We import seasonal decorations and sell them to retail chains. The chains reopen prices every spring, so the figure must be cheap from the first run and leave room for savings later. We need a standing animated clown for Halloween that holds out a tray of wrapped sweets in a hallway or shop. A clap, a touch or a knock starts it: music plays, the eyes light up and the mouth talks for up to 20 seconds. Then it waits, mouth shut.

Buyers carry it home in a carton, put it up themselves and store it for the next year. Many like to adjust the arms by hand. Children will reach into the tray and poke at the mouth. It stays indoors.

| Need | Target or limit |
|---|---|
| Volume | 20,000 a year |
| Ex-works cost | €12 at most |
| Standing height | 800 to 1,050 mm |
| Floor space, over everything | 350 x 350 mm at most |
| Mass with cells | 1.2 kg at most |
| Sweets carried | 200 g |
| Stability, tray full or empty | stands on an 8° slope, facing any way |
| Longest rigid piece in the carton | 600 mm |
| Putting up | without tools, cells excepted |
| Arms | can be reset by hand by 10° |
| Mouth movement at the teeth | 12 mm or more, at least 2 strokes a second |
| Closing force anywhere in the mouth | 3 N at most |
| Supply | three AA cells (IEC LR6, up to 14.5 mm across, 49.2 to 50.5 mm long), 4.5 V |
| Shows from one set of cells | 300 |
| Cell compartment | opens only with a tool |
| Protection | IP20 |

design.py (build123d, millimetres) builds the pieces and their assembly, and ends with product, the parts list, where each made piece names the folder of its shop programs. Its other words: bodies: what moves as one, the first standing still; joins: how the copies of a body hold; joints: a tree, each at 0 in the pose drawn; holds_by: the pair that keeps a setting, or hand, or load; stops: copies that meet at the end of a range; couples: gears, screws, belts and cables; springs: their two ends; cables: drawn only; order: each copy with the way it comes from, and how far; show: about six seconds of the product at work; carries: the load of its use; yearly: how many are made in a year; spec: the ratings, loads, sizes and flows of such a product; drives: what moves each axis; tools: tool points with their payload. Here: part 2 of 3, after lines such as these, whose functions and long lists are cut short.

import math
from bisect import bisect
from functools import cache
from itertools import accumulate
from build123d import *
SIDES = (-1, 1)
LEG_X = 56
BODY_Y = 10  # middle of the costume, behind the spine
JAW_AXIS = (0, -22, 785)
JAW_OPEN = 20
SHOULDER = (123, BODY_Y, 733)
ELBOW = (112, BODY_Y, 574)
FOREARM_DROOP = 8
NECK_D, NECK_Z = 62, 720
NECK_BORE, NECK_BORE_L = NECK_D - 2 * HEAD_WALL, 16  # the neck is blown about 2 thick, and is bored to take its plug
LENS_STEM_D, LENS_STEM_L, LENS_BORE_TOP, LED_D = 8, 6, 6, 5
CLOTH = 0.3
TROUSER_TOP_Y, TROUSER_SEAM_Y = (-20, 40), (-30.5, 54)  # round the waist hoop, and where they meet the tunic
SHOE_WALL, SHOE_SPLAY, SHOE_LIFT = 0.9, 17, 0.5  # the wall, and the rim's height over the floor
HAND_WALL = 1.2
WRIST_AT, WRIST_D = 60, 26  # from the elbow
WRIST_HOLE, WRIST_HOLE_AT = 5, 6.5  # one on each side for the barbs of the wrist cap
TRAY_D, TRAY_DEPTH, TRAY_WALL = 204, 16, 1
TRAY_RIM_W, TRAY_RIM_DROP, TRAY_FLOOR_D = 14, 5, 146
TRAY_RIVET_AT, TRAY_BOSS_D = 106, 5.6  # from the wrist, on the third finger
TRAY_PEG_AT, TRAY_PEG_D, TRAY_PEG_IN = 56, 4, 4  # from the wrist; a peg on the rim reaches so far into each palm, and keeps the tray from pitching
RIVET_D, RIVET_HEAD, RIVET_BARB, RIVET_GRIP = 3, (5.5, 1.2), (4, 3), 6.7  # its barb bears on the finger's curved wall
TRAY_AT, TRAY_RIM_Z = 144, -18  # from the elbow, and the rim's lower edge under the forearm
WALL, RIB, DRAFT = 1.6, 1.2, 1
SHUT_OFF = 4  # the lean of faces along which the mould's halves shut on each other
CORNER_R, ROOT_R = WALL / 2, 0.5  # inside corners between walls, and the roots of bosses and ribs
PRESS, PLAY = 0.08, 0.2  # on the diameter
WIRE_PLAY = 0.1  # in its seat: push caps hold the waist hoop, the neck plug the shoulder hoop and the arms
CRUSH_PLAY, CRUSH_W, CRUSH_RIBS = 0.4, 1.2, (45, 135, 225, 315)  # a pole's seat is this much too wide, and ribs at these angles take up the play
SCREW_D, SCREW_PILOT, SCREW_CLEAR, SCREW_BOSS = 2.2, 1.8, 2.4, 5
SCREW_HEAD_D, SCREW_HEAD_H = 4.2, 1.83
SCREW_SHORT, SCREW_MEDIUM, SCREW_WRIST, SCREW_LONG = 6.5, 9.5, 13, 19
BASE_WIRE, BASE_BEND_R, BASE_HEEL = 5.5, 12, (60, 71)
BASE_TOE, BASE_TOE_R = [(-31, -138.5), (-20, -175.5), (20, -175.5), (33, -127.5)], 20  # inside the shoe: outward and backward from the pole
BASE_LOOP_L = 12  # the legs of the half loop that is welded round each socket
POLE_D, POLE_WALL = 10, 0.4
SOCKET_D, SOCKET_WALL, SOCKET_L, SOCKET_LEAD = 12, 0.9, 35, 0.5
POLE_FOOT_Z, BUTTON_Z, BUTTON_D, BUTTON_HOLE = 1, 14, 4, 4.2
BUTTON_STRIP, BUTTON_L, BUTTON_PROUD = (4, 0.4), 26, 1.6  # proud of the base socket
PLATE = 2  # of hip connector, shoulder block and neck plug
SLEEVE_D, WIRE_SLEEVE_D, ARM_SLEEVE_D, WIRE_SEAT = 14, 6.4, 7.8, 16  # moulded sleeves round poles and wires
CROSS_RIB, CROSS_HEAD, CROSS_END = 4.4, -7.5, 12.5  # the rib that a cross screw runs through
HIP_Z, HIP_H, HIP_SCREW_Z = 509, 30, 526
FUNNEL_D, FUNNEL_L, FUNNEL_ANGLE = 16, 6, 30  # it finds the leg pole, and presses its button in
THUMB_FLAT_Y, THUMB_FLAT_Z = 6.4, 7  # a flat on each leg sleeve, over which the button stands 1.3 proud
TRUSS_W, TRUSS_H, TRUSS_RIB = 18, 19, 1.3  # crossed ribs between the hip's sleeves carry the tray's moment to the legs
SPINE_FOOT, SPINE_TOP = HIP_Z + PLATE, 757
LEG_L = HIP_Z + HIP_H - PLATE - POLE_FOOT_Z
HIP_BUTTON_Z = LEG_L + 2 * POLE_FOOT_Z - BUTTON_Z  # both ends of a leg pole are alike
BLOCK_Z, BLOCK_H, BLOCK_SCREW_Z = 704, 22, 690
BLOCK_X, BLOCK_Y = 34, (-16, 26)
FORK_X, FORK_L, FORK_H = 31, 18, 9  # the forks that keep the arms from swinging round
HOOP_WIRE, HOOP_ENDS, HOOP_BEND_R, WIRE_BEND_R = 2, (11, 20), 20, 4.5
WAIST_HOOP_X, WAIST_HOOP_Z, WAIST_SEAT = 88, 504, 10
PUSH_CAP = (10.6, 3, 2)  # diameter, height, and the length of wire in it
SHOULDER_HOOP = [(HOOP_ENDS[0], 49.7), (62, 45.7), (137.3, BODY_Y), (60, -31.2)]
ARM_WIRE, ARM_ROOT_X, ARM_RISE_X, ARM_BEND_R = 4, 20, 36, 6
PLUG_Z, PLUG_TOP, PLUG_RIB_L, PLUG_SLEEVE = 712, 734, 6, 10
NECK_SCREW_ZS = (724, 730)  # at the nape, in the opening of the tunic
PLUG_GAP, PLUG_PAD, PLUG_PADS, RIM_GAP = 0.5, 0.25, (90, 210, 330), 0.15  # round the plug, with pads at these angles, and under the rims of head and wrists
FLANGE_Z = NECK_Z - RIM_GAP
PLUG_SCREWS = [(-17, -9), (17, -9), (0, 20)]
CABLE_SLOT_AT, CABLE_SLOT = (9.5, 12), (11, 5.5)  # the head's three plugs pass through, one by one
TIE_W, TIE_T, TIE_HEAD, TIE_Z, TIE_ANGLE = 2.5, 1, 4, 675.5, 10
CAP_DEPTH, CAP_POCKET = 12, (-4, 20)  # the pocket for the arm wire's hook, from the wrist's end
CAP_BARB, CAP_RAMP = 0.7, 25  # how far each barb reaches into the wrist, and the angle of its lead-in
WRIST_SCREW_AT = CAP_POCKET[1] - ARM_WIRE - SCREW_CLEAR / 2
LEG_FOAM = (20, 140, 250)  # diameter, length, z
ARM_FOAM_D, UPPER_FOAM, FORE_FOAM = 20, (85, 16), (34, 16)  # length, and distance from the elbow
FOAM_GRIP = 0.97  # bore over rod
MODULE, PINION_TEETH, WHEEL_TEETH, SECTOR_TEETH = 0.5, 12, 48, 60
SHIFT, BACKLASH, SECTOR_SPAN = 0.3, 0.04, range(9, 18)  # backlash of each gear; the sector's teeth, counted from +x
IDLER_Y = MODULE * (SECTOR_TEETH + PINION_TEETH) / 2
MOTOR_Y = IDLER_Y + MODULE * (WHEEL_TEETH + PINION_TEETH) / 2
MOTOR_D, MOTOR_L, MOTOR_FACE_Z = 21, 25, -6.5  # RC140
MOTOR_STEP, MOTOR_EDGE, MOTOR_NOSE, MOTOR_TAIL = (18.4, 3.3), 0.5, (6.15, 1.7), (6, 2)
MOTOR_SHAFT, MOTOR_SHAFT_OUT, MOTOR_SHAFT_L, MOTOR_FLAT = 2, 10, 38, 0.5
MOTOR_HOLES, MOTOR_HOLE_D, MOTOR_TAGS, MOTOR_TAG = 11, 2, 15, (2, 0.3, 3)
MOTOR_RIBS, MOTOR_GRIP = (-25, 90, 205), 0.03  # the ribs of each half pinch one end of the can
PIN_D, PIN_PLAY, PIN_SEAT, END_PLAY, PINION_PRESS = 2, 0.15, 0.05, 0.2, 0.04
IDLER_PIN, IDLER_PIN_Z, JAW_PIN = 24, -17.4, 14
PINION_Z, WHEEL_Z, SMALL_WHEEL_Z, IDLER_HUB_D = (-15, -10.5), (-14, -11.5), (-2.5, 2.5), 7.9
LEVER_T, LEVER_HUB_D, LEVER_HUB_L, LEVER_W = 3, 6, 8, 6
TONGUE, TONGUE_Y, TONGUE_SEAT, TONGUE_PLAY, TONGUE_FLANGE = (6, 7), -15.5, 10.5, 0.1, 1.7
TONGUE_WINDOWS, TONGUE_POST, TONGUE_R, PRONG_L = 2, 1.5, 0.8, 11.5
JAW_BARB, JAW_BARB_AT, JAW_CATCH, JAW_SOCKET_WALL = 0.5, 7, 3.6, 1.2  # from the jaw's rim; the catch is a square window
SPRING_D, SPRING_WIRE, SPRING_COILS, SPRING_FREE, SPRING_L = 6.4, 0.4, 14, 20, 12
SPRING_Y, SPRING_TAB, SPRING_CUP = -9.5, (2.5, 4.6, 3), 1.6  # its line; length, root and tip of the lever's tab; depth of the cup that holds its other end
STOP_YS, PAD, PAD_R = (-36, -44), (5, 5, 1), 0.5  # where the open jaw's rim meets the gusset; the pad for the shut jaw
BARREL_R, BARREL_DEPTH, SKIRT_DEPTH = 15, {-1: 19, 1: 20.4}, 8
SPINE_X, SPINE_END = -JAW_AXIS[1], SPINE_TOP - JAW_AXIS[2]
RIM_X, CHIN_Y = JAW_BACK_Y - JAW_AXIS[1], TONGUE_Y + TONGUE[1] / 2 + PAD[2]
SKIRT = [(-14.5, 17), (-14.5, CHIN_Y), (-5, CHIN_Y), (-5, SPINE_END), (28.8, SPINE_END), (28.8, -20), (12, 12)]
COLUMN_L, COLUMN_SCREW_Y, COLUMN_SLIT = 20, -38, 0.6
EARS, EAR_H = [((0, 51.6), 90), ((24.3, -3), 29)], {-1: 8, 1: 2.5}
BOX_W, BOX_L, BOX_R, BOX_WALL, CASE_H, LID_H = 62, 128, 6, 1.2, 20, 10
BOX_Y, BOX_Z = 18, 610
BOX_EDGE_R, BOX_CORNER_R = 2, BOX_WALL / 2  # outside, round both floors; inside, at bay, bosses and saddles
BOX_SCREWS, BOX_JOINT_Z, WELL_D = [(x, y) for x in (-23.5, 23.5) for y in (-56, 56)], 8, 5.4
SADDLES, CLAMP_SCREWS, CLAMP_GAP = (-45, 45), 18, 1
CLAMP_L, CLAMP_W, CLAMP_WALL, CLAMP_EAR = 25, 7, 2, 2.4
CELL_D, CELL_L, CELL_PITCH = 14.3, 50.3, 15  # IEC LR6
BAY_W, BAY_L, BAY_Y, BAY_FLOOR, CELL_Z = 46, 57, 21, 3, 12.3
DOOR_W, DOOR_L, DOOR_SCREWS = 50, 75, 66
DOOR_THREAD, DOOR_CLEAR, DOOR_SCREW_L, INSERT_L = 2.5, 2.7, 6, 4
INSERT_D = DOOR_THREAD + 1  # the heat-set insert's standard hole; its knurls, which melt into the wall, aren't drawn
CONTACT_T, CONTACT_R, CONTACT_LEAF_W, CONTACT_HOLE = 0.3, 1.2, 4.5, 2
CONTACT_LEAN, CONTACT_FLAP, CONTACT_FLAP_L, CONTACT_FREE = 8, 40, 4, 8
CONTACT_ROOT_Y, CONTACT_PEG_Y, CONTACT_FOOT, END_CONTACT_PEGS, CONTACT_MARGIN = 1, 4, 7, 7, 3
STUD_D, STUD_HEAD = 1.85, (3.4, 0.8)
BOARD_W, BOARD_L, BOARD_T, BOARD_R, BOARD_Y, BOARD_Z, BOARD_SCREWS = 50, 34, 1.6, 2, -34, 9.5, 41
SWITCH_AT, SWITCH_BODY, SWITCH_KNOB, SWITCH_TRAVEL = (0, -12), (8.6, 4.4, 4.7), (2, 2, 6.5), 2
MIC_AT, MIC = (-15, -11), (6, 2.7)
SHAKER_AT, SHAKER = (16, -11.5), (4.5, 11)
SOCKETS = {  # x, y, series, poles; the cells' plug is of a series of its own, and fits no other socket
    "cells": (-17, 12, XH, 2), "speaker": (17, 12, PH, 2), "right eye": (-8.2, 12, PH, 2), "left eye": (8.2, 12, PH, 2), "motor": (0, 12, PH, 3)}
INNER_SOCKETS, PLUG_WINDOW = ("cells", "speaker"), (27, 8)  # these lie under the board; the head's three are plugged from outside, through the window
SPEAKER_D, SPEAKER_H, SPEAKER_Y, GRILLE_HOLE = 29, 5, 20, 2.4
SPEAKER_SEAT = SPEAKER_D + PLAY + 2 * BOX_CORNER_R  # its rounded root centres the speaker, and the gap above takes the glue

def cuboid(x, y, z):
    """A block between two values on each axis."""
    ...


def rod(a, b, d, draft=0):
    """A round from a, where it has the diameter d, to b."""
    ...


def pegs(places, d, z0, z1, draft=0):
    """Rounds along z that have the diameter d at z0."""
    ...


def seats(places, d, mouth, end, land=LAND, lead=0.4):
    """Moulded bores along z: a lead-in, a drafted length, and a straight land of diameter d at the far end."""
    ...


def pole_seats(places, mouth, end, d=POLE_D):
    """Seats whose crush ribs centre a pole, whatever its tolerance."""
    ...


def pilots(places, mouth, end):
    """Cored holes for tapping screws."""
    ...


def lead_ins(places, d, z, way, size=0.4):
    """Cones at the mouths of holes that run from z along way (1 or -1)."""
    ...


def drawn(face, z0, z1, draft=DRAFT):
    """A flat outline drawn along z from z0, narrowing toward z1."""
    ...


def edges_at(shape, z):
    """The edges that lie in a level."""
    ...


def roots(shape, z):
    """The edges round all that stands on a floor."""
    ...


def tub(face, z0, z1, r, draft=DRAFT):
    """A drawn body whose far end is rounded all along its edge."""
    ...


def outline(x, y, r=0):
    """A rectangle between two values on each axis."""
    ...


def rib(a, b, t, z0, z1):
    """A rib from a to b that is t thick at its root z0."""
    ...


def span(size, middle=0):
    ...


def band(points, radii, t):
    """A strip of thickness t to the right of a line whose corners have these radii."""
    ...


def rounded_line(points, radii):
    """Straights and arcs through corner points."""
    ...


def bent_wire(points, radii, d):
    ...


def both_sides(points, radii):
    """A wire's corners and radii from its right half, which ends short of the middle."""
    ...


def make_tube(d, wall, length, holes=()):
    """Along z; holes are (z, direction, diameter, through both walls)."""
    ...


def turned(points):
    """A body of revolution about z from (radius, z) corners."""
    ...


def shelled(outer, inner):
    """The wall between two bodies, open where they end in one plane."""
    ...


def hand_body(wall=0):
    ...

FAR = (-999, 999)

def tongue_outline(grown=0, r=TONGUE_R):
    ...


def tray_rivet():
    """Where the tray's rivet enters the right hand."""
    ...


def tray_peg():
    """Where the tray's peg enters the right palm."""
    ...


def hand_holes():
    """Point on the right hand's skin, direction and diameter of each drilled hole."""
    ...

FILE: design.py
@cache
def make_hand(side):
    with BuildPart() as hand:
        if side < 0:
            mirror(make_hand(1), about=Plane.YZ)
        else:
            add(shelled(hand_body(), hand_body(HAND_WALL)))
            add([rod(Vector(at) - Vector(way), Vector(at) + Vector(way) * 4, d) for at, way, d in hand_holes()], mode=Mode.SUBTRACT)
    return hand.part


def tray_rivets():
    x, y = tray_rivet()
    return [(s * (ELBOW[0] + x), y - WRIST_AT + TRAY_AT) for s in SIDES]


def tray_line():
    """The upper face from the middle to the rim's lower edge, which lies on z = 0, and its radii."""
    floor, edge = TRAY_RIM_DROP - TRAY_DEPTH, TRAY_D / 2
    return [(0, floor), (TRAY_FLOOR_D / 2, floor), (edge - TRAY_RIM_W, TRAY_RIM_DROP), (edge - 2, TRAY_RIM_DROP), (edge + 0.8, -2)], (14, 5, 4)


def tray_room():
    """All that lies under the middle of the tray's wall."""
    line, radii = tray_line()
    *middle, (corner, top) = [(r, z - TRAY_WALL / 2) for r, z in line[:-1]]
    rim = TRAY_D / 2 - TRAY_WALL / 2
    with BuildPart(mode=Mode.PRIVATE) as room:
        with BuildSketch(Plane.XZ):
            with BuildLine():
                add(rounded_line([*middle, (corner - 0.4, top), (rim, 0)], radii))
                Polyline((rim, 0), (FAR[1], 0), (FAR[1], FAR[0]), (0, FAR[0]), middle[0])
            make_face()
        revolve(axis=Axis.Z)
    return room.part


def tray_pegs():
    """Each peg, with its tapered tip, and the block and rib that tie it to the underside of the rim."""
    y, tip = TRAY_AT - WRIST_AT - TRAY_PEG_AT, ELBOW[0] + tray_peg().X + TRAY_PEG_IN
    inner, root = math.sqrt((TRAY_D / 2 - TRAY_RIM_W - 4) ** 2 - y * y), math.sqrt((TRAY_D / 2) ** 2 - y * y) - 3
    r, length = (TRAY_PEG_D - PLAY / 2) / 2, tip - root
    peg = turned([(0, 0), (r, 0), (r, length - 1), (r - 0.6, length), (0, length)])
    under_rim = lambda s, x, t: rib((s * x, y), (s * tip, y), t, TRAY_RIM_DROP, 0) & tray_room()
    return [shape for s in SIDES for shape in (under_rim(s, inner, TRAY_WALL), under_rim(s, root - 0.3, TRAY_PEG_D + 0.4),
                                               peg.moved(Plane((s * root, y, 0), z_dir=(s, 0, 0)).location))]


def make_tray():
    """On each side a rivet holds it on a finger, and a peg in the palm."""
    with BuildPart() as tray:
        with BuildSketch(Plane.XZ):
            add(band(*tray_line(), TRAY_WALL))
            add(outline((TRAY_D / 2 - 6, TRAY_D), (-9, 0)), mode=Mode.SUBTRACT)
        revolve(axis=Axis.Z)
        add(pegs(tray_rivets(), TRAY_BOSS_D, TRAY_RIM_DROP - TRAY_WALL / 2, 0, DRAFT))
        add(pegs(tray_rivets(), RIVET_D, 0, TRAY_RIM_DROP), mode=Mode.SUBTRACT)
        add(tray_pegs())
    return tray.part


# ================================================================ frame
SHOE_PLACES = {s: Pos(s * LEG_X, 0, SHOE_LIFT) * Rot(0, 0, s * SHOE_SPLAY) for s in SIDES}
FOREARM = Pos(0, ELBOW[1], ELBOW[2]) * Rot(FOREARM_DROOP, 0, 0)  # -y runs along both forearms
FOREARM_WIRE = FOREARM * Pos(0, 0, ARM_BEND_R)  # its hook lies in the middle of the wrist
WIRE_ELBOW = tuple((FOREARM_WIRE * Pos(ELBOW[0], 0, 0)).position)


def base_line():
    """Under each shoe the wire loops round the toe and half round the socket, where it is welded along 19; it crosses behind the heels."""
    wrap = (SOCKET_D + BASE_WIRE) / 2
    loop = [(BASE_LOOP_L, -wrap), (-wrap, -wrap), (-wrap, wrap), (BASE_LOOP_L, wrap)]
    points = [tuple((SHOE_PLACES[1] * Pos(u, v, BASE_WIRE / 2 - SHOE_LIFT)).position) for u, v in BASE_TOE + loop]
    return both_sides([*points, (*BASE_HEEL, BASE_WIRE / 2)], [BASE_TOE_R] * (len(BASE_TOE) - 1) + [wrap] * len(loop) + [BASE_BEND_R])


def hoop_line(z, leg_z, corners):
    """An oval whose ends come forward from the back and turn into their seats."""
    x, y = HOOP_ENDS
    return both_sides([(x, y, leg_z), (x, y, z), *((u, v, z) for u, v in corners)], [WIRE_BEND_R, WIRE_BEND_R] + [HOOP_BEND_R] * (len(corners) - 1))


def waist_hoop_line():
    front, back = (y + s * (CLOTH + HOOP_WIRE / 2) for s, y in zip(SIDES, TROUSER_TOP_Y))
    return hoop_line(WAIST_HOOP_Z, HIP_Z + WAIST_SEAT + PUSH_CAP[2], [(HOOP_ENDS[0], back), (WAIST_HOOP_X, back), (WAIST_HOOP_X, front)])


def shoulder_hoop_line():
    return hoop_line(PLUG_Z - HOOP_WIRE / 2, BLOCK_Z - WIRE_SEAT, SHOULDER_HOOP)


def arm_line():
    """The right arm, from its seat in the shoulder block to the hook in the wrist. The wire is soft: shoulder and elbow stay as a hand bends them."""
    z = PLUG_Z - ARM_WIRE / 2
    end, tip = CAP_POCKET[0], CAP_POCKET[1] - ARM_WIRE / 2
    hook = [tuple((FOREARM * Pos(ELBOW[0], -WRIST_AT - along, up * ARM_BEND_R)).position) for along, up in ((tip, 1), (tip, -1), (end, -1))]
    points = [(ARM_ROOT_X, BODY_Y, BLOCK_Z - WIRE_SEAT), (ARM_ROOT_X, BODY_Y, z), (ARM_RISE_X, BODY_Y, z), SHOULDER, WIRE_ELBOW, *hook]
    return points, [ARM_BEND_R] * (len(points) - 2)


def arm_wire_line(side):
    points, radii = arm_line()
    return [(side * x, y, z) for x, y, z in points], radii


def make_base_frame():
    return bent_wire(*base_line(), BASE_WIRE)


def make_waist_hoop():
    return bent_wire(*waist_hoop_line(), HOOP_WIRE)


def make_shoulder_hoop():
    return bent_wire(*shoulder_hoop_line(), HOOP_WIRE)


def make_arm_wire(side):
    return bent_wire(*arm_wire_line(side), ARM_WIRE)


# Tubes: diameter, wall, length, and cross holes (z, direction, diameter, through both walls)
BASE_SOCKET = (SOCKET_D, SOCKET_WALL, SOCKET_L, [(BUTTON_Z, (0, 1, 0), BUTTON_HOLE, False)])
LEG_POLE = (POLE_D, POLE_WALL, LEG_L, [(z - POLE_FOOT_Z, (0, 1, 0), BUTTON_HOLE, False) for z in (BUTTON_Z, HIP_BUTTON_Z)])
SPINE = (POLE_D, POLE_WALL, SPINE_TOP - SPINE_FOOT,
         [*((z - SPINE_FOOT, (0, 1, 0), SCREW_PILOT, True) for z in (HIP_SCREW_Z, BLOCK_SCREW_Z)),  # the cross screws cut their thread here too, and have no play
          (JAW_AXIS[2] + COLUMN_SCREW_Y - SPINE_FOOT, (1, 0, 0), SCREW_CLEAR, True)])
LEG_FOAM_TUBE = (LEG_FOAM[0], (LEG_FOAM[0] - POLE_D * FOAM_GRIP) / 2, LEG_FOAM[1])
UPPER_FOAM_TUBE = (ARM_FOAM_D, (ARM_FOAM_D - ARM_WIRE * FOAM_GRIP) / 2, UPPER_FOAM[0])
FORE_FOAM_TUBE = (*UPPER_FOAM_TUBE[:2], FORE_FOAM[0])


def make_base_socket():
    with BuildPart() as socket:
        add(make_tube(*BASE_SOCKET))
        add(lead_ins([(0, 0)], SOCKET_D - 2 * SOCKET_WALL, SOCKET_L, -1, SOCKET_LEAD), mode=Mode.SUBTRACT)
    return socket.part


def make_leg_pole():
    return make_tube(*LEG_POLE)


def make_spine():
    return make_tube(*SPINE)


def make_leg_foam():
    return make_tube(*LEG_FOAM_TUBE)


def make_upper_arm_foam():
    return make_tube(*UPPER_FOAM_TUBE)


def make_forearm_foam():
    return make_tube(*FORE_FOAM_TUBE)


def make_snap_button():
    """A hairpin spring in the pole; the button's axis is y. Once a thumb has pressed it flush, its dome lets the pole draw out."""
    w, t = BUTTON_STRIP
    y = math.sqrt((POLE_D / 2 - POLE_WALL) ** 2 - (w / 2) ** 2)
    with BuildPart() as button:
        with BuildSketch(Plane.YZ):
            add(band([(-y, -4), (-y, 4), (-1.8, BUTTON_L), (1.8, BUTTON_L), (y, 4), (y, -4)], (10, 1.6, 1.6, 10), t))
        extrude(amount=w / 2, both=True)
        add(rod((0, y - t, 0), (0, SOCKET_D / 2 + BUTTON_PROUD, 0), BUTTON_D))
        fillet(button.edges().group_by(Axis.Y)[-1], BUTTON_D / 2 - 0.1)
    return button.part


def cross_screw_holes(z):
    return [rod((0, CROSS_HEAD - 1, z), (0, 0, z), SCREW_CLEAR), rod((0, 0, z), (0, CROSS_END + 1, z), SCREW_PILOT)]


HOOP_SEATS = [(s * HOOP_ENDS[0], HOOP_ENDS[1]) for s in SIDES]
ARM_SEATS = [(s * ARM_ROOT_X, BODY_Y) for s in SIDES]
LEG_SEATS = [(s * LEG_X, 0) for s in SIDES]


def hip_lower_bores():
    funnels = pegs(LEG_SEATS, FUNNEL_D, 0, FUNNEL_L, FUNNEL_ANGLE)
    return [*(seat + funnel for seat, funnel in zip(pole_seats(LEG_SEATS, 0, HIP_H - PLATE), funnels)), *seats(HOOP_SEATS, HOOP_WIRE + WIRE_PLAY, 0, WAIST_SEAT)]


def hip_button_holes(reach):
    return [rod((x, 0, HIP_BUTTON_Z - HIP_Z), (x, reach, HIP_BUTTON_Z - HIP_Z), BUTTON_HOLE) for x, _ in LEG_SEATS]


def make_hip_connector():
    """The legs plug in from below, the spine from above."""
    near, far, y = LEG_X / 4, 3 * LEG_X / 4, TRUSS_W / 2
    truss = [((0, 0), (near, y)), ((near, y), (far, y)), ((near, y), (far, -y)), ((far, y), (LEG_X, 0))]
    with BuildPart() as hip:
        with BuildSketch():
            SlotCenterToCenter(2 * LEG_X, TRUSS_W + 3)
            add(outline(span(2 * HOOP_ENDS[0] + 10), (0, HOOP_ENDS[1] + 5), 4))
        extrude(amount=PLATE)
        add(pegs([(0, 0), *LEG_SEATS], SLEEVE_D + 0.5, PLATE, HIP_H, DRAFT / 2))
        add(pegs(LEG_SEATS, FUNNEL_D + WALL, PLATE, FUNNEL_L, FUNNEL_ANGLE))
        add([drawn(outline(span(POLE_D, x), (THUMB_FLAT_Y, POLE_D)), THUMB_FLAT_Z, HIP_H, -DRAFT / 2) for x, _ in LEG_SEATS], mode=Mode.SUBTRACT)
        add(pegs(HOOP_SEATS, WIRE_SLEEVE_D, PLATE, WAIST_SEAT, DRAFT))
        add([rib((u * a[0], v * a[1]), (u * b[0], v * b[1]), TRUSS_RIB, PLATE, TRUSS_H) for a, b in truss for u in SIDES for v in SIDES])
        add(pegs([(u * x, v * y) for x in (near, far) for u in SIDES for v in SIDES], 2 * TRUSS_RIB, PLATE, TRUSS_H, DRAFT / 2))
        add(rib((0, CROSS_HEAD - 0.13), (0, CROSS_END), CROSS_RIB, PLATE, HIP_H - 6))
        add([*hip_lower_bores(), *pole_seats([(0, 0)], HIP_H, PLATE)], mode=Mode.SUBTRACT)
        add([*cross_screw_holes(HIP_SCREW_Z - HIP_Z), *hip_button_holes(SLEEVE_D)], mode=Mode.SUBTRACT)
    return hip.part


def cable_slot(z0, z1):
    return drawn(outline(*(span(size, at) for size, at in zip(CABLE_SLOT, CABLE_SLOT_AT)), 1), z0, z1, 0)


def block_upper_bores():
    return [*seats(ARM_SEATS, ARM_WIRE + WIRE_PLAY, 0, -WIRE_SEAT), *seats(HOOP_SEATS, HOOP_WIRE + WIRE_PLAY, 0, -WIRE_SEAT), *pilots(PLUG_SCREWS, PLUG_Z - BLOCK_Z, -PLATE)]


def make_shoulder_block():
    """The arm wires and the hoop stand in its seats, the arms in its forks too; the neck plug holds them down."""
    with BuildPart() as block:
        with BuildSketch():
            add(outline(span(2 * BLOCK_X), BLOCK_Y, 8))
        extrude(amount=-PLATE)
        add(pegs([(0, 0)], SLEEVE_D + 0.5, -PLATE, -BLOCK_H, DRAFT / 2))
        for places, d in ((ARM_SEATS, ARM_SLEEVE_D), (HOOP_SEATS, WIRE_SLEEVE_D)):
            add(pegs(places, d, -PLATE, -WIRE_SEAT - PLATE, DRAFT))
        add(rib((-ARM_ROOT_X, 0), (ARM_ROOT_X, 0), RIB + 0.2, -PLATE, 2 - WIRE_SEAT))
        add([rib((x, -2), (x, y), RIB + 0.2, -PLATE, 1 - WIRE_SEAT) for x, y in ARM_SEATS])
        add([rib((0, 0), at, RIB + 0.2, -PLATE, 1 - WIRE_SEAT) for at in ARM_SEATS])
        add([rib(*((s * FORK_X, y) for y in span(FORK_L, BODY_Y)), PLATE, 0, FORK_H) for s in SIDES])
        add(cuboid(FAR, span(ARM_WIRE + PLAY, BODY_Y), (PLUG_Z - BLOCK_Z - ARM_WIRE, FORK_H)), mode=Mode.SUBTRACT)
        add(rib((0, CROSS_HEAD - 0.1), (0, CROSS_END), CROSS_RIB, -PLATE, 4 - BLOCK_H))
        add(pegs(PLUG_SCREWS, SCREW_BOSS, 0, PLUG_Z - BLOCK_Z, DRAFT))
        add([*block_upper_bores(), *pole_seats([(0, 0)], -BLOCK_H, 0)], mode=Mode.SUBTRACT)
        add([cable_slot(0, -PLATE), *cross_screw_holes(BLOCK_SCREW_Z - BLOCK_Z)], mode=Mode.SUBTRACT)
    return block.part


PLUG_R = NECK_BORE / 2 - PLUG_GAP


def plug_room():
    """The neck plug's origin is the top of its flange, under the head's rim."""
    return tub(Face(Wire.make_circle(PLUG_R - WALL - 0.15)), PLUG_TOP - FLANGE_Z, PLUG_Z + PLATE - FLANGE_Z, PLATE / 2, DRAFT / 2)


def plug_bore():
    return seats([(0, 0)], POLE_D + PLAY, PLUG_Z - FLANGE_Z, PLUG_Z - FLANGE_Z + PLUG_SLEEVE)


def neck_screw_hole(z):
    return rod((0, PLUG_R + 1, z - FLANGE_Z), (0, PLUG_R - PLUG_RIB_L - 1, z - FLANGE_Z), SCREW_PILOT)


def make_neck_plug():
    floor, top = PLUG_Z - FLANGE_Z, PLUG_TOP - FLANGE_Z
    with BuildPart() as plug:
        add(turned([(0, floor), (PLUG_R - 0.3, floor), (PLUG_R, -1.5), (NECK_D / 2, -1.5), (NECK_D / 2, 0), (PLUG_R, 0),
                    (PLUG_R - 0.18, top - 0.5), (PLUG_R - 0.7, top), (0, top)]))
        for z, r in ((-1.5, CORNER_R), (0, PLUG_GAP)):  # both roots of the flange; the upper one stays inside the head's rim
            fillet(edges_at(plug.part, z).sort_by(SortBy.LENGTH)[0], r)
        add(plug_room(), mode=Mode.SUBTRACT)
        add(pegs([(0, 0)], SLEEVE_D, floor + PLATE, floor + PLUG_SLEEVE, DRAFT))
        fillet(edges_at(plug.part, floor + PLATE).sort_by(SortBy.LENGTH)[0], CORNER_R)
        add(rib((0, PLUG_R - PLUG_RIB_L), (0, PLUG_R - 1), CROSS_RIB, floor + PLATE, top - 1))
        add([rib((PLUG_R - 1, 0), (PLUG_R + PLUG_PAD, 0), CROSS_RIB + 1, 0, top - 1).rotate(Axis.Z, angle) for angle in PLUG_PADS])
        add(plug_bore(), mode=Mode.SUBTRACT)
        add([*pegs(PLUG_SCREWS, SCREW_CLEAR, floor, floor + PLATE), cable_slot(floor, floor + PLATE)], mode=Mode.SUBTRACT)
        add([neck_screw_hole(z) for z in NECK_SCREW_ZS], mode=Mode.SUBTRACT)
    return plug.part


HOOK = (ARM_WIRE, 2 * ARM_BEND_R + ARM_WIRE)  # across the arm wire's hook
CAP_R = (WRIST_D + CRUSH_PLAY) / 2 + WALL
CAP_SEAT_X = HOOK[0] / 2 + WALL + 0.3  # under the screw's head
CAP_BOSS_X = CAP_SEAT_X - SCREW_WRIST - 0.6


def cap_pocket():
    """It closes on the hook's legs where their bend begins."""
    grown = 2 * (CAP_POCKET[1] - CAP_POCKET[0] - HOOK[1] / 2) * math.tan(math.radians(DRAFT / 2))
    return drawn(outline(*(span(size + grown) for size in HOOK), 1), *CAP_POCKET, DRAFT / 2)


def cap_screw_hole(side, reach=WRIST_D / 2):
    return rod((0, 0, WRIST_SCREW_AT), (side * reach, 0, WRIST_SCREW_AT), SCREW_CLEAR if side > 0 else SCREW_PILOT)


def cap_windows():
    """Through these the mould forms the backs of the barbs; they widen toward the cap's back on their three sides that face the wrist."""
    inner, outer = WRIST_D / 2 - CAP_BARB - 0.15, WRIST_D / 2 + 0.5
    within = drawn(outline(span(2 * outer), span(WRIST_D)), -WALL, WRIST_HOLE_AT, DRAFT / 2)
    return [drawn(outline((s * inner, s * WRIST_D), span(WRIST_HOLE + 0.4)), WRIST_HOLE_AT, -WALL, -SHUT_OFF) & within for s in SIDES]


def cap_barbs():
    tip, root = WRIST_D / 2 - CAP_BARB, CAP_R - 0.8
    ramp = Pos(tip, 0, WRIST_HOLE_AT) * Rot(0, CAP_RAMP, 0) * cuboid((-WRIST_HOLE, 0), span(2 * WRIST_HOLE), (0, WRIST_HOLE))
    barb = rod((tip, 0, WRIST_HOLE_AT), (root, 0, WRIST_HOLE_AT), WRIST_HOLE - PLAY) - ramp
    return [barb, barb.rotate(Axis.Z, 180)]


def make_wrist_cap():
    """The wrist's end lies on z = 0: crush ribs grip its moulded outside and two barbs catch it. A screw through the arm wire's hook draws the pocket tight."""
    sleeve = outline(span(2 * CAP_SEAT_X + 0.5), span(HOOK[1] + 2 * WALL + 0.8), 3)
    with BuildPart() as cap:
        add(pegs([(0, 0)], 2 * CAP_R + 0.3, -WALL, CAP_DEPTH, DRAFT))
        add([*pole_seats([(0, 0)], CAP_DEPTH, -RIM_GAP, WRIST_D), *cap_windows()], mode=Mode.SUBTRACT)
        add(cap_barbs())
        add([drawn(sleeve, -RIM_GAP, CAP_POCKET[1] + WALL), drawn(sleeve, -WALL, CAP_POCKET[0])])
        add(rib((CAP_BOSS_X, 0), (0, 0), CROSS_RIB, -RIM_GAP, WRIST_SCREW_AT + SCREW_BOSS / 2))
        add([cap_pocket(), *(cap_screw_hole(s) for s in SIDES)], mode=Mode.SUBTRACT)
    return cap.part


# ================================================================ jaw drive
GEARBOX = Plane(JAW_AXIS, x_dir=(0, 1, 0), z_dir=(1, 0, 0))
IDLER_AT, MOTOR_AT = (0, IDLER_Y), (0, MOTOR_Y)


def gear_outline(teeth, shift, phase=0, which=None):
    """Involute teeth, 20 degrees; phase 0 has a tooth on +x. With which: only those teeth, as a sector."""
    pressure, pitch_r = math.radians(20), MODULE * teeth / 2
    base_r, root_r, tip_r = pitch_r * math.cos(pressure), pitch_r - MODULE * (1.25 - shift), pitch_r + MODULE * (0.9 + shift)
    involute = lambda r: math.tan(a := math.acos(min(base_r / r, 1))) - a
    half = lambda r: (MODULE * (math.pi / 2 + 2 * shift * math.tan(pressure)) - BACKLASH) / (2 * pitch_r) + involute(pitch_r) - involute(r)
    at = lambda r, a: Vector(r * math.cos(a), r * math.sin(a))
    start = max(base_r, root_r)
    radii = sorted({root_r, *(start + (tip_r - start) * k / 3 for k in range(4))})
    step, edges = math.tau / teeth, []
    for a in (step * (k + phase) for k in which or range(teeth)):
        edges += [Edge.make_spline([at(r, a - half(r)) for r in radii]),
                  Edge.make_line(at(tip_r, a - half(tip_r)), at(tip_r, a + half(tip_r))),
                  Edge.make_spline([at(r, a + half(r)) for r in radii[::-1]]),
                  Edge.make_line(at(root_r, a + half(root_r)), at(root_r, a + step - half(root_r)))]
    if which:
        edges[-1:] = [Edge.make_line(edges[-1] @ 0, (0, 0)), Edge.make_line((0, 0), edges[0] @ 0)]
    return Face(Wire(edges))


def shaft_flat(z):
    """What the motor shaft's D-cut takes away; the flat carries the torque."""
    return cuboid((MOTOR_SHAFT / 2 - MOTOR_FLAT, MOTOR_SHAFT), span(2 * MOTOR_SHAFT), z)


def make_pinion():
    with BuildPart() as pinion:
        with BuildSketch():
            add(gear_outline(PINION_TEETH, SHIFT))
        extrude(amount=PINION_Z[1] - PINION_Z[0])
        bore = pegs([(0, 0)], MOTOR_SHAFT - PINION_PRESS, 0, PINION_Z[1] - PINION_Z[0])[0]
        add(bore - shaft_flat(FAR), mode=Mode.SUBTRACT)
        add(lead_ins([(0, 0)], MOTOR_SHAFT, PINION_Z[1] - PINION_Z[0], -1, 0.3), mode=Mode.SUBTRACT)
    return pinion.part


def gear_bore(side):
    """One half of the bore, which is narrowest in the middle: -1 under the big wheel, 1 under the small one."""
    middle, d = (SMALL_WHEEL_Z[1] - WHEEL_Z[0]) / 2, PIN_D + PIN_PLAY
    mouth = middle * (1 + side)
    return [*pegs([(0, 0)], d, middle, mouth, -DRAFT / 2), *lead_ins([(0, 0)], d, mouth, -side, 0.3)]


def make_compound_gear():
    """The wheel's outer face lies on z = 0."""
    foot = WHEEL_Z[0]
    with BuildPart() as gear:
        with BuildSketch():
            add(gear_outline(WHEEL_TEETH, -SHIFT, 0.5))
        extrude(amount=WHEEL_Z[1] - foot)
        add(pegs([(0, 0)], IDLER_HUB_D, WHEEL_Z[1] - foot, SMALL_WHEEL_Z[0] - foot, DRAFT))
        with BuildSketch(Plane.XY.offset(SMALL_WHEEL_Z[0] - foot)):
            add(gear_outline(PINION_TEETH, SHIFT))
        extrude(amount=SMALL_WHEEL_Z[1] - SMALL_WHEEL_Z[0])
        add([*gear_bore(-1), *gear_bore(1)], mode=Mode.SUBTRACT)
    return gear.part


def make_sector_lever():
    """The sector above the axis; below it the spring's tab and the jaw's tongue, whose upper prong carries the barb."""
    tip, (low, high) = RIM_X - TONGUE_SEAT, span(TONGUE[1], TONGUE_Y)
    root, pitch = tip + PRONG_L, (-LEVER_W / 2 - tip - PRONG_L) / TONGUE_WINDOWS
    opening = span(TONGUE[1] - 2 * TONGUE_FLANGE, TONGUE_Y)
    catch, foot = RIM_X - JAW_BARB_AT, high - JAW_BARB_AT * math.tan(math.radians(DRAFT / 2))
    with BuildPart() as lever:
        with BuildSketch():
            add(gear_outline(SECTOR_TEETH, -SHIFT, 0.5, SECTOR_SPAN))
            add(outline(span(LEVER_W), (low, 1)))
            with Locations((LEVER_W / 2, SPRING_Y)):
                length, wide, narrow = SPRING_TAB
                Polygon((0, -wide / 2), (length, -narrow / 2), (length, narrow / 2), (0, wide / 2), align=None)
        extrude(amount=LEVER_T / 2, both=True)
        with BuildSketch():
            add(outline((RIM_X, 0), (low, high)))
            add(outline((RIM_X, RIM_X + TONGUE_POST), span(TONGUE[1] + 2 * JAW_SOCKET_WALL, TONGUE_Y)))
        extrude(amount=TONGUE[0] / 2, both=True)
        add(drawn(tongue_outline(), 0, TONGUE_SEAT, DRAFT / 2).rotate(Axis.Y, -90).translate((RIM_X, 0, 0)))
        chamfer(lever.edges().group_by(Axis.X)[0], 0.5)
        with BuildSketch():  # a shallow ramp leads in, a steep one lets go under a firm pull
            Polygon((catch + 0.3, foot - 0.5), (catch - 0.4, foot + JAW_BARB), (catch - 1, foot + JAW_BARB), (tip + 0.5, foot - 0.5), align=None)
        extrude(amount=(JAW_CATCH - 0.6) / 2, both=True)
        add([p for s in SIDES for p in pegs([(0, 0)], LEVER_HUB_D + 0.4, 0, s * LEVER_HUB_L / 2, DRAFT)])
        with BuildSketch():
            add(outline((tip - 2, root), opening, 1))
            add([outline((root + pitch * k + TONGUE_POST, root + pitch * (k + 1)), opening, 1) for k in range(TONGUE_WINDOWS)])
            Circle((PIN_D + PIN_PLAY) / 2)
        extrude(amount=LEVER_HUB_L / 2, both=True, mode=Mode.SUBTRACT)
    return lever.part


def make_jaw_spring():
    return make_tube(SPRING_D, SPRING_WIRE, SPRING_L)


def make_stop_pad():
    with BuildPart() as pad:
        with BuildSketch():
            RectangleRounded(*PAD[:2], PAD_R)
        extrude(amount=PAD[2])
    return pad.part


def gearbox_body(side, inset):
    """A barrel for motor and wheel over a flat skirt for the lever; the wall runs evenly round the edges of their floors."""
    r = CORNER_R + WALL - inset
    with BuildSketch(mode=Mode.PRIVATE) as barrel:
        with Locations((0, (IDLER_Y + MOTOR_Y) / 2)):
            SlotCenterToCenter(MOTOR_Y - IDLER_Y, 2 * (BARREL_R - inset), rotation=90)
    with BuildSketch(mode=Mode.PRIVATE) as skirt:
        Polygon(*SKIRT, align=None)
        if inset:
            offset(amount=-inset, kind=Kind.INTERSECTION)
            fillet(skirt.vertices(), r + 0.2)
    return tub(barrel.face(), 0, side * (BARREL_DEPTH[side] - inset), r) + tub(skirt.face(), 0, side * (SKIRT_DEPTH - inset), r)


def gearbox_wells(side):
    """The right half's long pin boss is cored from outside."""
    return pegs([IDLER_AT], 4.6, BARREL_DEPTH[1], IDLER_PIN_Z + IDLER_PIN + WALL, DRAFT) if side > 0 else []


def gearbox_channel():
    """The spine's seat, and the slit that lets the column screw squeeze it."""
    foot = SPINE_END - COLUMN_L
    return rod((SPINE_X, SPINE_END, 0), (SPINE_X, foot, 0), POLE_D) + cuboid(span(2 * POLE_D, SPINE_X), (foot, SPINE_END), span(COLUMN_SLIT))


def column_room(side):
    """All that lies in one half above the column's foot, which leans."""
    return drawn(outline(span(4 * POLE_D, SPINE_X), (SPINE_END - COLUMN_L, 0)), 0, side * POLE_D, SHUT_OFF)

def make_gearbox_half(side):
    floor, shelf = side * (BARREL_DEPTH[side] - WALL), side * (SKIRT_DEPTH - WALL)
    seat_x, column_screw = LEVER_W / 2 + SPRING_L, [(SPINE_X, COLUMN_SCREW_Y)]
    radial = lambda r, angle: Vector(MOTOR_AT) + Vector(r, 0).rotate(Axis.Z, angle)
    with BuildPart() as half:
        add(gearbox_body(side, 0))
        fillet(edges_at(half.part, side * SKIRT_DEPTH).filter_by(GeomType.CIRCLE), CORNER_R)
        # the column that clamps the spine, with its screw boss and the gusset that stops the open jaw
        add(rod((SPINE_X, SPINE_END + 1, 0), (SPINE_X, SPINE_END - COLUMN_L, 0), POLE_D + 2 * WALL) & column_room(side))
        fillet(half.edges(Select.NEW), ROOT_R)
        with BuildSketch():
            upper, lower = (Vector(RIM_X, y).rotate(Axis.Z, JAW_OPEN) for y in STOP_YS)
            Polygon((0, SPINE_END + 1), upper, lower, (SPINE_X - 6, lower.Y), (SPINE_X - 6, SPINE_END + 1), align=None)
        extrude(amount=side * WALL)
        add(pegs(column_screw, SCREW_BOSS + 0.4, 0, CROSS_END * side if side < 0 else -CROSS_HEAD, DRAFT))
        fillet(half.edges(Select.NEW), ROOT_R)
        for at, angle in EARS:
            add(pegs([at], SCREW_BOSS, 0, side * EAR_H[side], DRAFT))
            add(rib(at, Vector(at) - Vector(4.6, 0).rotate(Axis.Z, angle), 2.4, 0, side * (EAR_H[side] - 0.5)))
        add([gearbox_body(side, WALL), gearbox_channel()], mode=Mode.SUBTRACT)
        # motor cradle, pin bosses and spring seat
        can_end = MOTOR_FACE_Z + MOTOR_STEP[1] + MOTOR_EDGE if side < 0 else floor
        foot = MOTOR_D / 2 - MOTOR_GRIP - (can_end - floor) * math.tan(math.radians(DRAFT / 2))
        ribs = [rib(radial(foot, a), radial(20, a), RIB + 0.2, floor, 0) for a in MOTOR_RIBS]
        if side < 0:  # steps for the motor's face
            ribs = [r + rib(radial(7, a), radial(MOTOR_D / 2 + 1, a), RIB + 0.2, floor, MOTOR_FACE_Z) for r, a in zip(ribs, MOTOR_RIBS)]
        cup = drawn(outline((seat_x - SPRING_CUP, seat_x + 0.5), span(SPRING_D + 3, SPRING_Y)), shelf, 0, DRAFT / 2) - rod((0, SPRING_Y, 0), (seat_x + 0.1, SPRING_Y, 0), SPRING_D + 0.6)
        ribs.append(rib((seat_x + 0.7, SPINE_END), (seat_x + 0.7, SPRING_Y + 4.8), RIB + 0.2, shelf, 0) + cup)
        for r in ribs:
            add(r & gearbox_body(side, WALL / 2))
            fillet(half.edges(Select.NEW), ROOT_R)
        add(pegs([(0, 0)], SCREW_BOSS + 0.4, shelf, side * (LEVER_HUB_L / 2 + END_PLAY), DRAFT))
        if side < 0:
            add(pegs([IDLER_AT], SCREW_BOSS + 0.4, floor, WHEEL_Z[0] - END_PLAY, DRAFT))
        else:
            add(pegs([IDLER_AT], 7.8, floor, SMALL_WHEEL_Z[1] + 3, DRAFT))
        fillet(roots(half.part, floor) + roots(half.part, shelf), ROOT_R)
        if side > 0:
            add(pegs([IDLER_AT], SCREW_BOSS, SMALL_WHEEL_Z[1] + 3, SMALL_WHEEL_Z[1] + END_PLAY, DRAFT))
            add(pegs([(x, MOTOR_Y) for x in span(MOTOR_HOLES)], MOTOR_HOLE_D - 0.2, floor, floor - 1.5))
            add(pegs([MOTOR_AT], MOTOR_TAIL[0] + PLAY, floor, floor + WALL), mode=Mode.SUBTRACT)
            add([cuboid(span(3), span(1.8, y), (floor, floor + WALL)) for y in span(MOTOR_TAGS, MOTOR_Y)], mode=Mode.SUBTRACT)
        pin_hole, room = PIN_D + PIN_SEAT, END_PLAY * (side > 0)  # the pins are shut in between the halves
        add([*pegs([IDLER_AT], pin_hole, 0, IDLER_PIN_Z + IDLER_PIN * (side > 0) + room), *pegs([(0, 0)], pin_hole, 0, side * JAW_PIN / 2 + room), *gearbox_wells(side)], mode=Mode.SUBTRACT)
        add([*gearbox_screw_holes(side), gearbox_window(side)], mode=Mode.SUBTRACT)
    return half.part


def gearbox_screw_holes(side):
    ears, column = [at for at, _ in EARS], [(SPINE_X, COLUMN_SCREW_Y)]
    if side > 0:
        return pegs(ears + column, SCREW_CLEAR, 0, -CROSS_HEAD)
    return [*pilots(ears, 0, -EAR_H[side]), *pilots(column, 1 - POLE_D / 2, -CROSS_END)]


def gearbox_window(side):
    """Where the lever's tongue comes out; its edges lean."""
    return drawn(outline((SKIRT[2][0] - 0.3, SKIRT[2][0] + WALL + 1), (SPINE_END + 3, CHIN_Y)), 0, side * (TONGUE[0] / 2 + 0.6), SHUT_OFF)


def make_motor_case():
    """RC140; the front face lies on z = 0 and the shaft points down."""
    (step_d, step_l), (nose_d, nose_l), (tail_d, tail_l) = MOTOR_STEP, MOTOR_NOSE, MOTOR_TAIL
    with BuildPart() as case:
        add(turned([(0, -nose_l), (nose_d / 2, -nose_l), (nose_d / 2, 0), (step_d / 2, 0), (step_d / 2, step_l), (MOTOR_D / 2 - MOTOR_EDGE, step_l), (MOTOR_D / 2, step_l + MOTOR_EDGE),
                    (MOTOR_D / 2, MOTOR_L), (tail_d / 2, MOTOR_L), (tail_d / 2, MOTOR_L + tail_l), (0, MOTOR_L + tail_l)]))
        add([cuboid(span(MOTOR_TAG[0]), span(MOTOR_TAG[1], y), (MOTOR_L, MOTOR_L + MOTOR_TAG[2])) for y in span(MOTOR_TAGS)])
        add(pegs([(x, 0) for x in span(MOTOR_HOLES)], MOTOR_HOLE_D, MOTOR_L, MOTOR_L - 2), mode=Mode.SUBTRACT)
        add(pegs([(0, 0)], MOTOR_SHAFT + 0.04, -nose_l, MOTOR_L + tail_l), mode=Mode.SUBTRACT)
    return case.part


def make_motor_shaft():
    with BuildPart() as shaft:
        add(pegs([(0, 0)], MOTOR_SHAFT, -MOTOR_SHAFT_OUT, MOTOR_SHAFT_L - MOTOR_SHAFT_OUT))
        chamfer(shaft.edges().filter_by(GeomType.CIRCLE), 0.2)
        add(shaft_flat((-MOTOR_SHAFT_OUT, PINION_Z[1] - MOTOR_FACE_Z)), mode=Mode.SUBTRACT)
    return shaft.part


# ================================================================ control box
BOX = Plane((0, BOX_Y, BOX_Z), x_dir=(-1, 0, 0), z_dir=(0, 1, 0))
CELL_XS = (-CELL_PITCH, 0, CELL_PITCH)
# Contacts: x of their middle, and the end of the bay. The cells lie plus up, plus down, plus up.
BRIDGES, END_CONTACTS = [(-CELL_PITCH / 2, 1), (CELL_PITCH / 2, -1)], [(-CELL_PITCH, -1), (CELL_PITCH, 1)]
DOOR_SCREW_PLACES = [(0, y) for y in span(DOOR_SCREWS, BAY_Y)]
CLAMP_SCREW_PLACES, SADDLE_Z = [(x, y) for y in SADDLES for x in span(CLAMP_SCREWS)], CLAMP_GAP / 2 - BOX_Y
BOARD_SCREW_PLACES = [(x, BOARD_Y) for x in span(BOARD_SCREWS)]


def box_body(height, inset):
    return tub(outline(span(BOX_W - 2 * inset), span(BOX_L - 2 * inset), BOX_R - inset), 0, height - math.copysign(inset, height), BOX_EDGE_R - inset)


def bay(grown=0):
    """For three IEC LR6 cells."""
    return tub(outline(span(BAY_W + 2 * grown), span(BAY_L + 2 * grown, BAY_Y), 1 + grown), CASE_H, BAY_FLOOR - grown, BOX_CORNER_R + grown)


def contact_place(x, end):
    """A contact's origin lies on the bay's floor under the cell's end, and its +y points to the cell."""
    return Pos(x, BAY_Y + end * CELL_L / 2, BAY_FLOOR) * Rot(0, 0, 90 + end * 90)


def stud(x, y, staked):
    """A contact's stud, before or after its head is melted down."""
    (d, h), top = STUD_HEAD, BAY_FLOOR + CONTACT_T
    head = rod((x, y, top), (x, y, top + h), d, 30)
    shank = lambda end: rod((x, y, BAY_FLOOR), (x, y, end), STUD_D)
    return shank(top) + head if staked else shank(top + head.volume / (math.pi * STUD_D ** 2 / 4))


def make_box_case(staked=True):
    under = CASE_H - BOX_WALL
    peg_y = lambda end: BAY_Y + end * (CELL_L / 2 - CONTACT_PEG_Y)
    with BuildPart() as case:
        add(box_body(CASE_H, 0))
        add(box_body(CASE_H, BOX_WALL), mode=Mode.SUBTRACT)
        add(bay(BOX_WALL))
        add(pegs(BOX_SCREWS, SCREW_BOSS + 0.3, under, BOX_JOINT_Z, DRAFT))
        add(pegs(BOARD_SCREW_PLACES, SCREW_BOSS + 0.3, under, BOARD_Z + BOARD_T, DRAFT))
        fillet(roots(case.part, under), BOX_CORNER_R)
        add(pegs(DOOR_SCREW_PLACES, 2 * INSERT_D + 0.2, under, CASE_H - INSERT_L - 2 - BOX_WALL, DRAFT))
        add(bay(), mode=Mode.SUBTRACT)
        for y in span(26, BAY_Y):
            add(rib((-BAY_W / 2 - 0.3, y), (BAY_W / 2 + 0.3, y), RIB + 0.2, BAY_FLOOR, CELL_Z - 3)
                - [rod((x, y - 2, CELL_Z), (x, y + 2, CELL_Z), CELL_D + 0.2) for x in CELL_XS])
        studs = [(x + dx, peg_y(end)) for places, pitch in ((BRIDGES, CELL_PITCH), (END_CONTACTS, END_CONTACT_PEGS)) for x, end in places for dx in span(pitch)]
        add([stud(x, y, staked) for x, y in studs])
        add(pegs([(x, peg_y(end)) for x, end in END_CONTACTS], 2.6, BAY_FLOOR, 0), mode=Mode.SUBTRACT)
        add([*pilots(BOX_SCREWS, BOX_JOINT_Z, under), *pilots(BOARD_SCREW_PLACES, BOARD_Z + BOARD_T, under), *insert_holes()], mode=Mode.SUBTRACT)
        add(drawn(outline(span(PLUG_WINDOW[0]), span(PLUG_WINDOW[1], BOARD_Y + SOCKETS["motor"][1]), 1), under, CASE_H, 0), mode=Mode.SUBTRACT)
        add(cuboid(span(SWITCH_KNOB[0] + SWITCH_TRAVEL + 1, SWITCH_AT[0]), span(SWITCH_KNOB[1] + 0.8, BOARD_Y + SWITCH_AT[1]), (under, CASE_H)), mode=Mode.SUBTRACT)
        add(pegs([(MIC_AT[0], BOARD_Y + MIC_AT[1])], GRILLE_HOLE, under, CASE_H), mode=Mode.SUBTRACT)
    return case.part


def insert_holes():
    return pegs(DOOR_SCREW_PLACES, INSERT_D, CASE_H, CASE_H - INSERT_L - 2)


def lid_wells():
    return pegs(BOX_SCREWS, WELL_D + 0.4, -LID_H, BOX_JOINT_Z - BOX_WALL, DRAFT / 2)


def saddle_pilots():
    return pilots(CLAMP_SCREW_PLACES, SADDLE_Z, -LID_H)


def make_box_lid():
    """It carries the speaker, and two saddles that lie against the spine."""
    floor = BOX_WALL - LID_H
    with BuildPart() as lid:
        add(box_body(-LID_H, 0))
        add(box_body(-LID_H, BOX_WALL), mode=Mode.SUBTRACT)
        add(pegs(BOX_SCREWS, WELL_D + 2.8, floor, BOX_JOINT_Z + 1, DRAFT / 2))
        add(pegs(CLAMP_SCREW_PLACES, SCREW_BOSS + 0.3, -LID_H, SADDLE_Z, DRAFT))
        add([rib(*((x, y) for x in span(CLAMP_SCREWS)), BOX_WALL, -LID_H, SADDLE_Z + 1) for y in SADDLES])
        fillet(roots(lid.part, -LID_H), BOX_CORNER_R)
        add(pegs([(0, SPEAKER_Y)], SPEAKER_SEAT + 2 * BOX_WALL, floor, floor + 3))
        fillet(roots(lid.part, floor), BOX_CORNER_R)
        seat = tub(Face(Wire.make_circle(SPEAKER_SEAT / 2)), floor + 3, floor, BOX_CORNER_R, 0).translate((0, SPEAKER_Y, 0))
        add([seat, *lead_ins([(0, SPEAKER_Y)], SPEAKER_SEAT, floor + 3, -1)], mode=Mode.SUBTRACT)
        add([*lid_wells(), *pegs(BOX_SCREWS, SCREW_CLEAR, 0, BOX_JOINT_Z), *pegs(BOX_SCREWS, SCREW_BOSS + PLAY, BOX_JOINT_Z, BOX_JOINT_Z + 1)], mode=Mode.SUBTRACT)
        add([*saddle_pilots(), rod((0, -BOX_L, -BOX_Y), (0, BOX_L, -BOX_Y), POLE_D)], mode=Mode.SUBTRACT)
        with BuildSketch(Plane.XY.offset(floor)):
            with Locations((0, SPEAKER_Y)):
                for r, count in ((5.5, 6), (10.5, 12)):
                    with PolarLocations(r, count):
                        Circle(GRILLE_HOLE / 2)
        extrude(amount=-BOX_WALL, mode=Mode.SUBTRACT)
    return lid.part


def clamp_seat():
    return rod((0, -CLAMP_W, 0), (0, CLAMP_W, 0), POLE_D)


def clamp_room():
    """The clamp's sides lean."""
    return drawn(outline(span(CLAMP_L), span(CLAMP_W), 3), CLAMP_GAP / 2, POLE_D, SHUT_OFF)


def make_pole_clamp():
    """It draws the spine, whose axis is y, into a saddle of the box."""
    with BuildPart() as clamp:
        with BuildSketch(Plane.XZ):
            Circle(POLE_D / 2 + CLAMP_WALL)
            add(outline(span(CLAMP_L), (0, CLAMP_GAP / 2 + CLAMP_EAR)))
        extrude(amount=CLAMP_W, both=True)
        add(clamp_room(), mode=Mode.INTERSECT)
        add([clamp_seat(), *pegs([(x, 0) for x in span(CLAMP_SCREWS)], SCREW_CLEAR, 0, POLE_D)], mode=Mode.SUBTRACT)
    return clamp.part


def make_battery_door():
    with BuildPart() as door:
        with BuildSketch():
            RectangleRounded(DOOR_W, DOOR_L, 4)
            with Locations(*((0, y) for y in span(DOOR_SCREWS))):
                Circle(DOOR_CLEAR / 2, mode=Mode.SUBTRACT)
        extrude(amount=BOX_WALL)
        with BuildSketch():
            with GridLocations(1, BAY_L - RIB - 0.4, 1, 2):
                Rectangle(BAY_W - 2.4, RIB)
        extrude(amount=-1.5)
    return door.part


def contact_line():
    """The face toward the cell, as (y, z): flap, crest, root, foot. The crest lies on y = 0."""
    lean, flap = math.radians(CONTACT_LEAN), math.radians(CONTACT_FLAP - CONTACT_LEAN)
    r, high = CONTACT_R + CONTACT_T, CELL_Z - BAY_FLOOR
    y = r * (math.cos((flap - lean) / 2) / math.cos((flap + lean) / 2) - 1)
    points = [(y - CONTACT_FLAP_L * math.sin(flap), high + CONTACT_FLAP_L * math.cos(flap)), (y, high),
              (y - (high - CONTACT_T) * math.tan(lean), CONTACT_T), (CONTACT_FOOT, CONTACT_T)]
    return points, (r, CONTACT_R)


def contact_width(hole_pitch):
    return hole_pitch + 2 * CONTACT_MARGIN


def make_contact(leaves, hole_pitch):
    """A foot on two studs with a leaf spring for each cell."""
    with BuildPart() as contact:
        for x in leaves:
            with BuildSketch(Plane.YZ.offset(x)):
                add(band(*contact_line(), CONTACT_T))
            extrude(amount=CONTACT_LEAF_W / 2, both=True)
        with BuildSketch():
            add(outline(span(contact_width(hole_pitch)), (CONTACT_ROOT_Y, CONTACT_FOOT)))
        extrude(amount=CONTACT_T)
        add(pegs([(x, CONTACT_PEG_Y) for x in span(hole_pitch)], CONTACT_HOLE, 0, CONTACT_T), mode=Mode.SUBTRACT)
    return contact.part


def make_bridge_contact():
    return make_contact(span(CELL_PITCH), CELL_PITCH)


def make_end_contact():
    return make_contact([0], END_CONTACT_PEGS)


def make_board():
    with BuildPart() as board:
        with BuildSketch():
            RectangleRounded(BOARD_W, BOARD_L, BOARD_R)
            with GridLocations(BOARD_SCREWS, 1, 2, 1):
                Circle(SCREW_CLEAR / 2, mode=Mode.SUBTRACT)
        extrude(amount=BOARD_T)
    return board.part


# ================================================================ standard parts
def make_screw(length):
    with BuildPart() as screw:
        add(turned([(0, -length), (0.2, -length), (SCREW_D / 2, 0.8 * SCREW_D - length), (SCREW_D / 2, 0), (SCREW_HEAD_D / 2, 0),
                    (SCREW_HEAD_D / 2, 1.06), (1.4, SCREW_HEAD_H), (0, SCREW_HEAD_H)]))
        with BuildSketch(Plane.XY.offset(SCREW_HEAD_H)):
            Rectangle(2, 0.5)
            Rectangle(0.5, 2)
        extrude(amount=-1, mode=Mode.SUBTRACT)
    return screw.part


def make_door_screw():
    """ISO 7045 M2.5."""
    r = DOOR_THREAD / 2
    with BuildPart() as screw:
        add(turned([(0, -DOOR_SCREW_L), (r - 0.3, -DOOR_SCREW_L), (r, 0.3 - DOOR_SCREW_L), (r, 0), (2 * r, 0), (2 * r, 0.94), (1.45, 2.1), (0, 2.1)]))
        with BuildSketch(Plane.XY.offset(2.1)):
            Rectangle(2.4, 0.6)
            Rectangle(0.6, 2.4)
        extrude(amount=-1.2, mode=Mode.SUBTRACT)
    return screw.part


def make_insert():
    return turned([(DOOR_THREAD / 2, 0), (INSERT_D / 2, 0), (INSERT_D / 2, -INSERT_L), (DOOR_THREAD / 2, -INSERT_L)])


def make_push_cap():
    """A toothed washer under a dome, which bites on the wire and covers its end."""
    (d, h, _), r, t = PUSH_CAP, (HOOP_WIRE - PRESS) / 2, 0.2
    return turned([(0, h), (d / 5, h), (d / 2, h / 3), (d / 2, 0), (d / 4, 0), (r, 0.6), (r, 1.2), (d / 4, t), (d / 2 - t, t), (d / 2 - t, h / 3), (d / 5, h - t), (0, h - t)])


def make_tie(apart, d):
    """A cable tie, drawn tight round a bundle with two round ends and cut off at its head."""
    with BuildPart() as tie:
        with BuildSketch():
            SlotCenterToCenter(apart, d + 2 * TIE_T)
            with Locations((0, (d + TIE_HEAD) / 2)):
                Rectangle(TIE_HEAD, TIE_HEAD)
            SlotCenterToCenter(apart, d, mode=Mode.SUBTRACT)
        extrude(amount=TIE_W / 2, both=True)
    return tie.part


def make_push_rivet():
    (head_d, head_h), (barb_d, barb_l), r = RIVET_HEAD, RIVET_BARB, RIVET_D / 2
    return turned([(0, head_h), (head_d / 4, head_h), (head_d / 2, head_h / 3), (head_d / 2, 0), (r, 0), (r, -RIVET_GRIP),
                   (barb_d / 2, -RIVET_GRIP), (r / 2, -RIVET_GRIP - barb_l), (0, -RIVET_GRIP - barb_l)])


def make_pin(length):
    with BuildPart() as pin:
        add(pegs([(0, 0)], PIN_D, 0, length))
        chamfer(pin.edges().filter_by(GeomType.CIRCLE), 0.2)
    return pin.part


def make_cell():
    with BuildPart() as cell:
        add(pegs([(0, 0)], CELL_D, 0, CELL_L - 1.2))
        chamfer(cell.edges().filter_by(GeomType.CIRCLE), 0.4)
        add(pegs([(0, 0)], 5.1, CELL_L - 1.2, CELL_L))
    return cell.part


def make_led():
    with BuildPart() as led:
        add([*pegs([(0, 0)], 5.8, 0, 1), *pegs([(0, 0)], LED_D, 1, 6.1)])
        with Locations((0, 0, 6.1)):
            Sphere(LED_D / 2)
        add([cuboid(span(0.5, x), span(0.5), (0, -4)) for x in span(2.5)])
    return led.part


def make_speaker():
    """Its rim lies on z = 0."""
    r = SPEAKER_D / 2
    return turned([(0, 1.2), (4, 1.6), (r - 1.5, 0.6), (r - 1.5, 0), (r, 0), (r, 2.2), (8, 3), (8, SPEAKER_H), (0, SPEAKER_H)])


def make_switch_body():
    (l, w, h), (knob_l, knob_w, _) = SWITCH_BODY, SWITCH_KNOB
    with BuildPart() as body:
        add(cuboid(span(l), span(w), (0, h)))
        add([cuboid(span(knob_l + SWITCH_TRAVEL + 2), span(w - 1), (1.5, h - 0.4)),
             cuboid(span(knob_l + SWITCH_TRAVEL + 0.2), span(knob_w + 0.1), (h - 1, h))], mode=Mode.SUBTRACT)
    return body.part


def make_switch_slider():
    (_, w, h), (knob_l, knob_w, knob_h) = SWITCH_BODY, SWITCH_KNOB
    with BuildPart() as slider:
        add([cuboid(span(knob_l + 2), span(w - 1.1), (1.55, h - 0.45)), cuboid(span(knob_l), span(knob_w), (h - 1, h + knob_h))])
    return slider.part


def make_microphone():
    with BuildPart() as capsule:
        add(pegs([(0, 0)], MIC[0], 0, MIC[1]))
        chamfer(capsule.edges().group_by(Axis.Z)[-1], 0.3)
    return capsule.part


def make_vibration_switch():
    """A spring in a tube, lying on the board."""
    d, length = SHAKER
    with BuildPart() as switch:
        add(rod((-length / 2, 0, d / 2 + 0.2), (length / 2, 0, d / 2 + 0.2), d))
        add([cuboid(span(0.6, x), span(0.6), (0, d / 2)) for x in span(length)])
    return switch.part


def plug_shape(series, poles, grown=0):
    """JST PH or XH, with its keying rib."""
    pitch, (ends, width, _), top = series
    l, w = ends + pitch * (poles - 1) - 1.2, width - 1.3
    return cuboid(span(l + grown), span(w + grown), (1.5, top)) + cuboid(span(1 + grown), (0, width / 2), (1.5, top))


def make_socket(series, poles):
    pitch, (ends, width, height), _ = series
    with BuildPart() as socket:
        add(cuboid(span(ends + pitch * (poles - 1)), span(width), (0, height)))
        add(plug_shape(series, poles), mode=Mode.SUBTRACT)
    return socket.part


def make_plug(series, poles):
    with BuildPart() as plug:
        add(plug_shape(series, poles, PRESS))
    return plug.part


# ================================================================ assembly
def facing(at, way):
    """A place whose z axis points that way."""
    return Plane(at, z_dir=way).location


def in_box(x, y, z):
    return BOX.location * Pos(x, y, z)


def on_board(x, y, under=False):
    return in_box(x, BOARD_Y + y, BOARD_Z + BOARD_T * (not under)) * Rot(0, 180 * under, 0)


def socket_place(name):
    return on_board(*SOCKETS[name][:2], name in INNER_SOCKETS)


def in_gearbox(x, y, z):
    return GEARBOX.location * Pos(x, y, z)


FORWARD, OVER = Rot(90, 0, 0), Rot(180, 0, 0)
HAND_PLACES = {s: FOREARM * Pos(s * ELBOW[0], -WRIST_AT, 0) for s in SIDES}
CAP_PLACES = [HAND_PLACES[s] * FORWARD * Rot(0, 0, 90 - 90 * s) for s in SIDES]
TRAY_PLACE = FOREARM * Pos(0, -TRAY_AT, TRAY_RIM_Z)
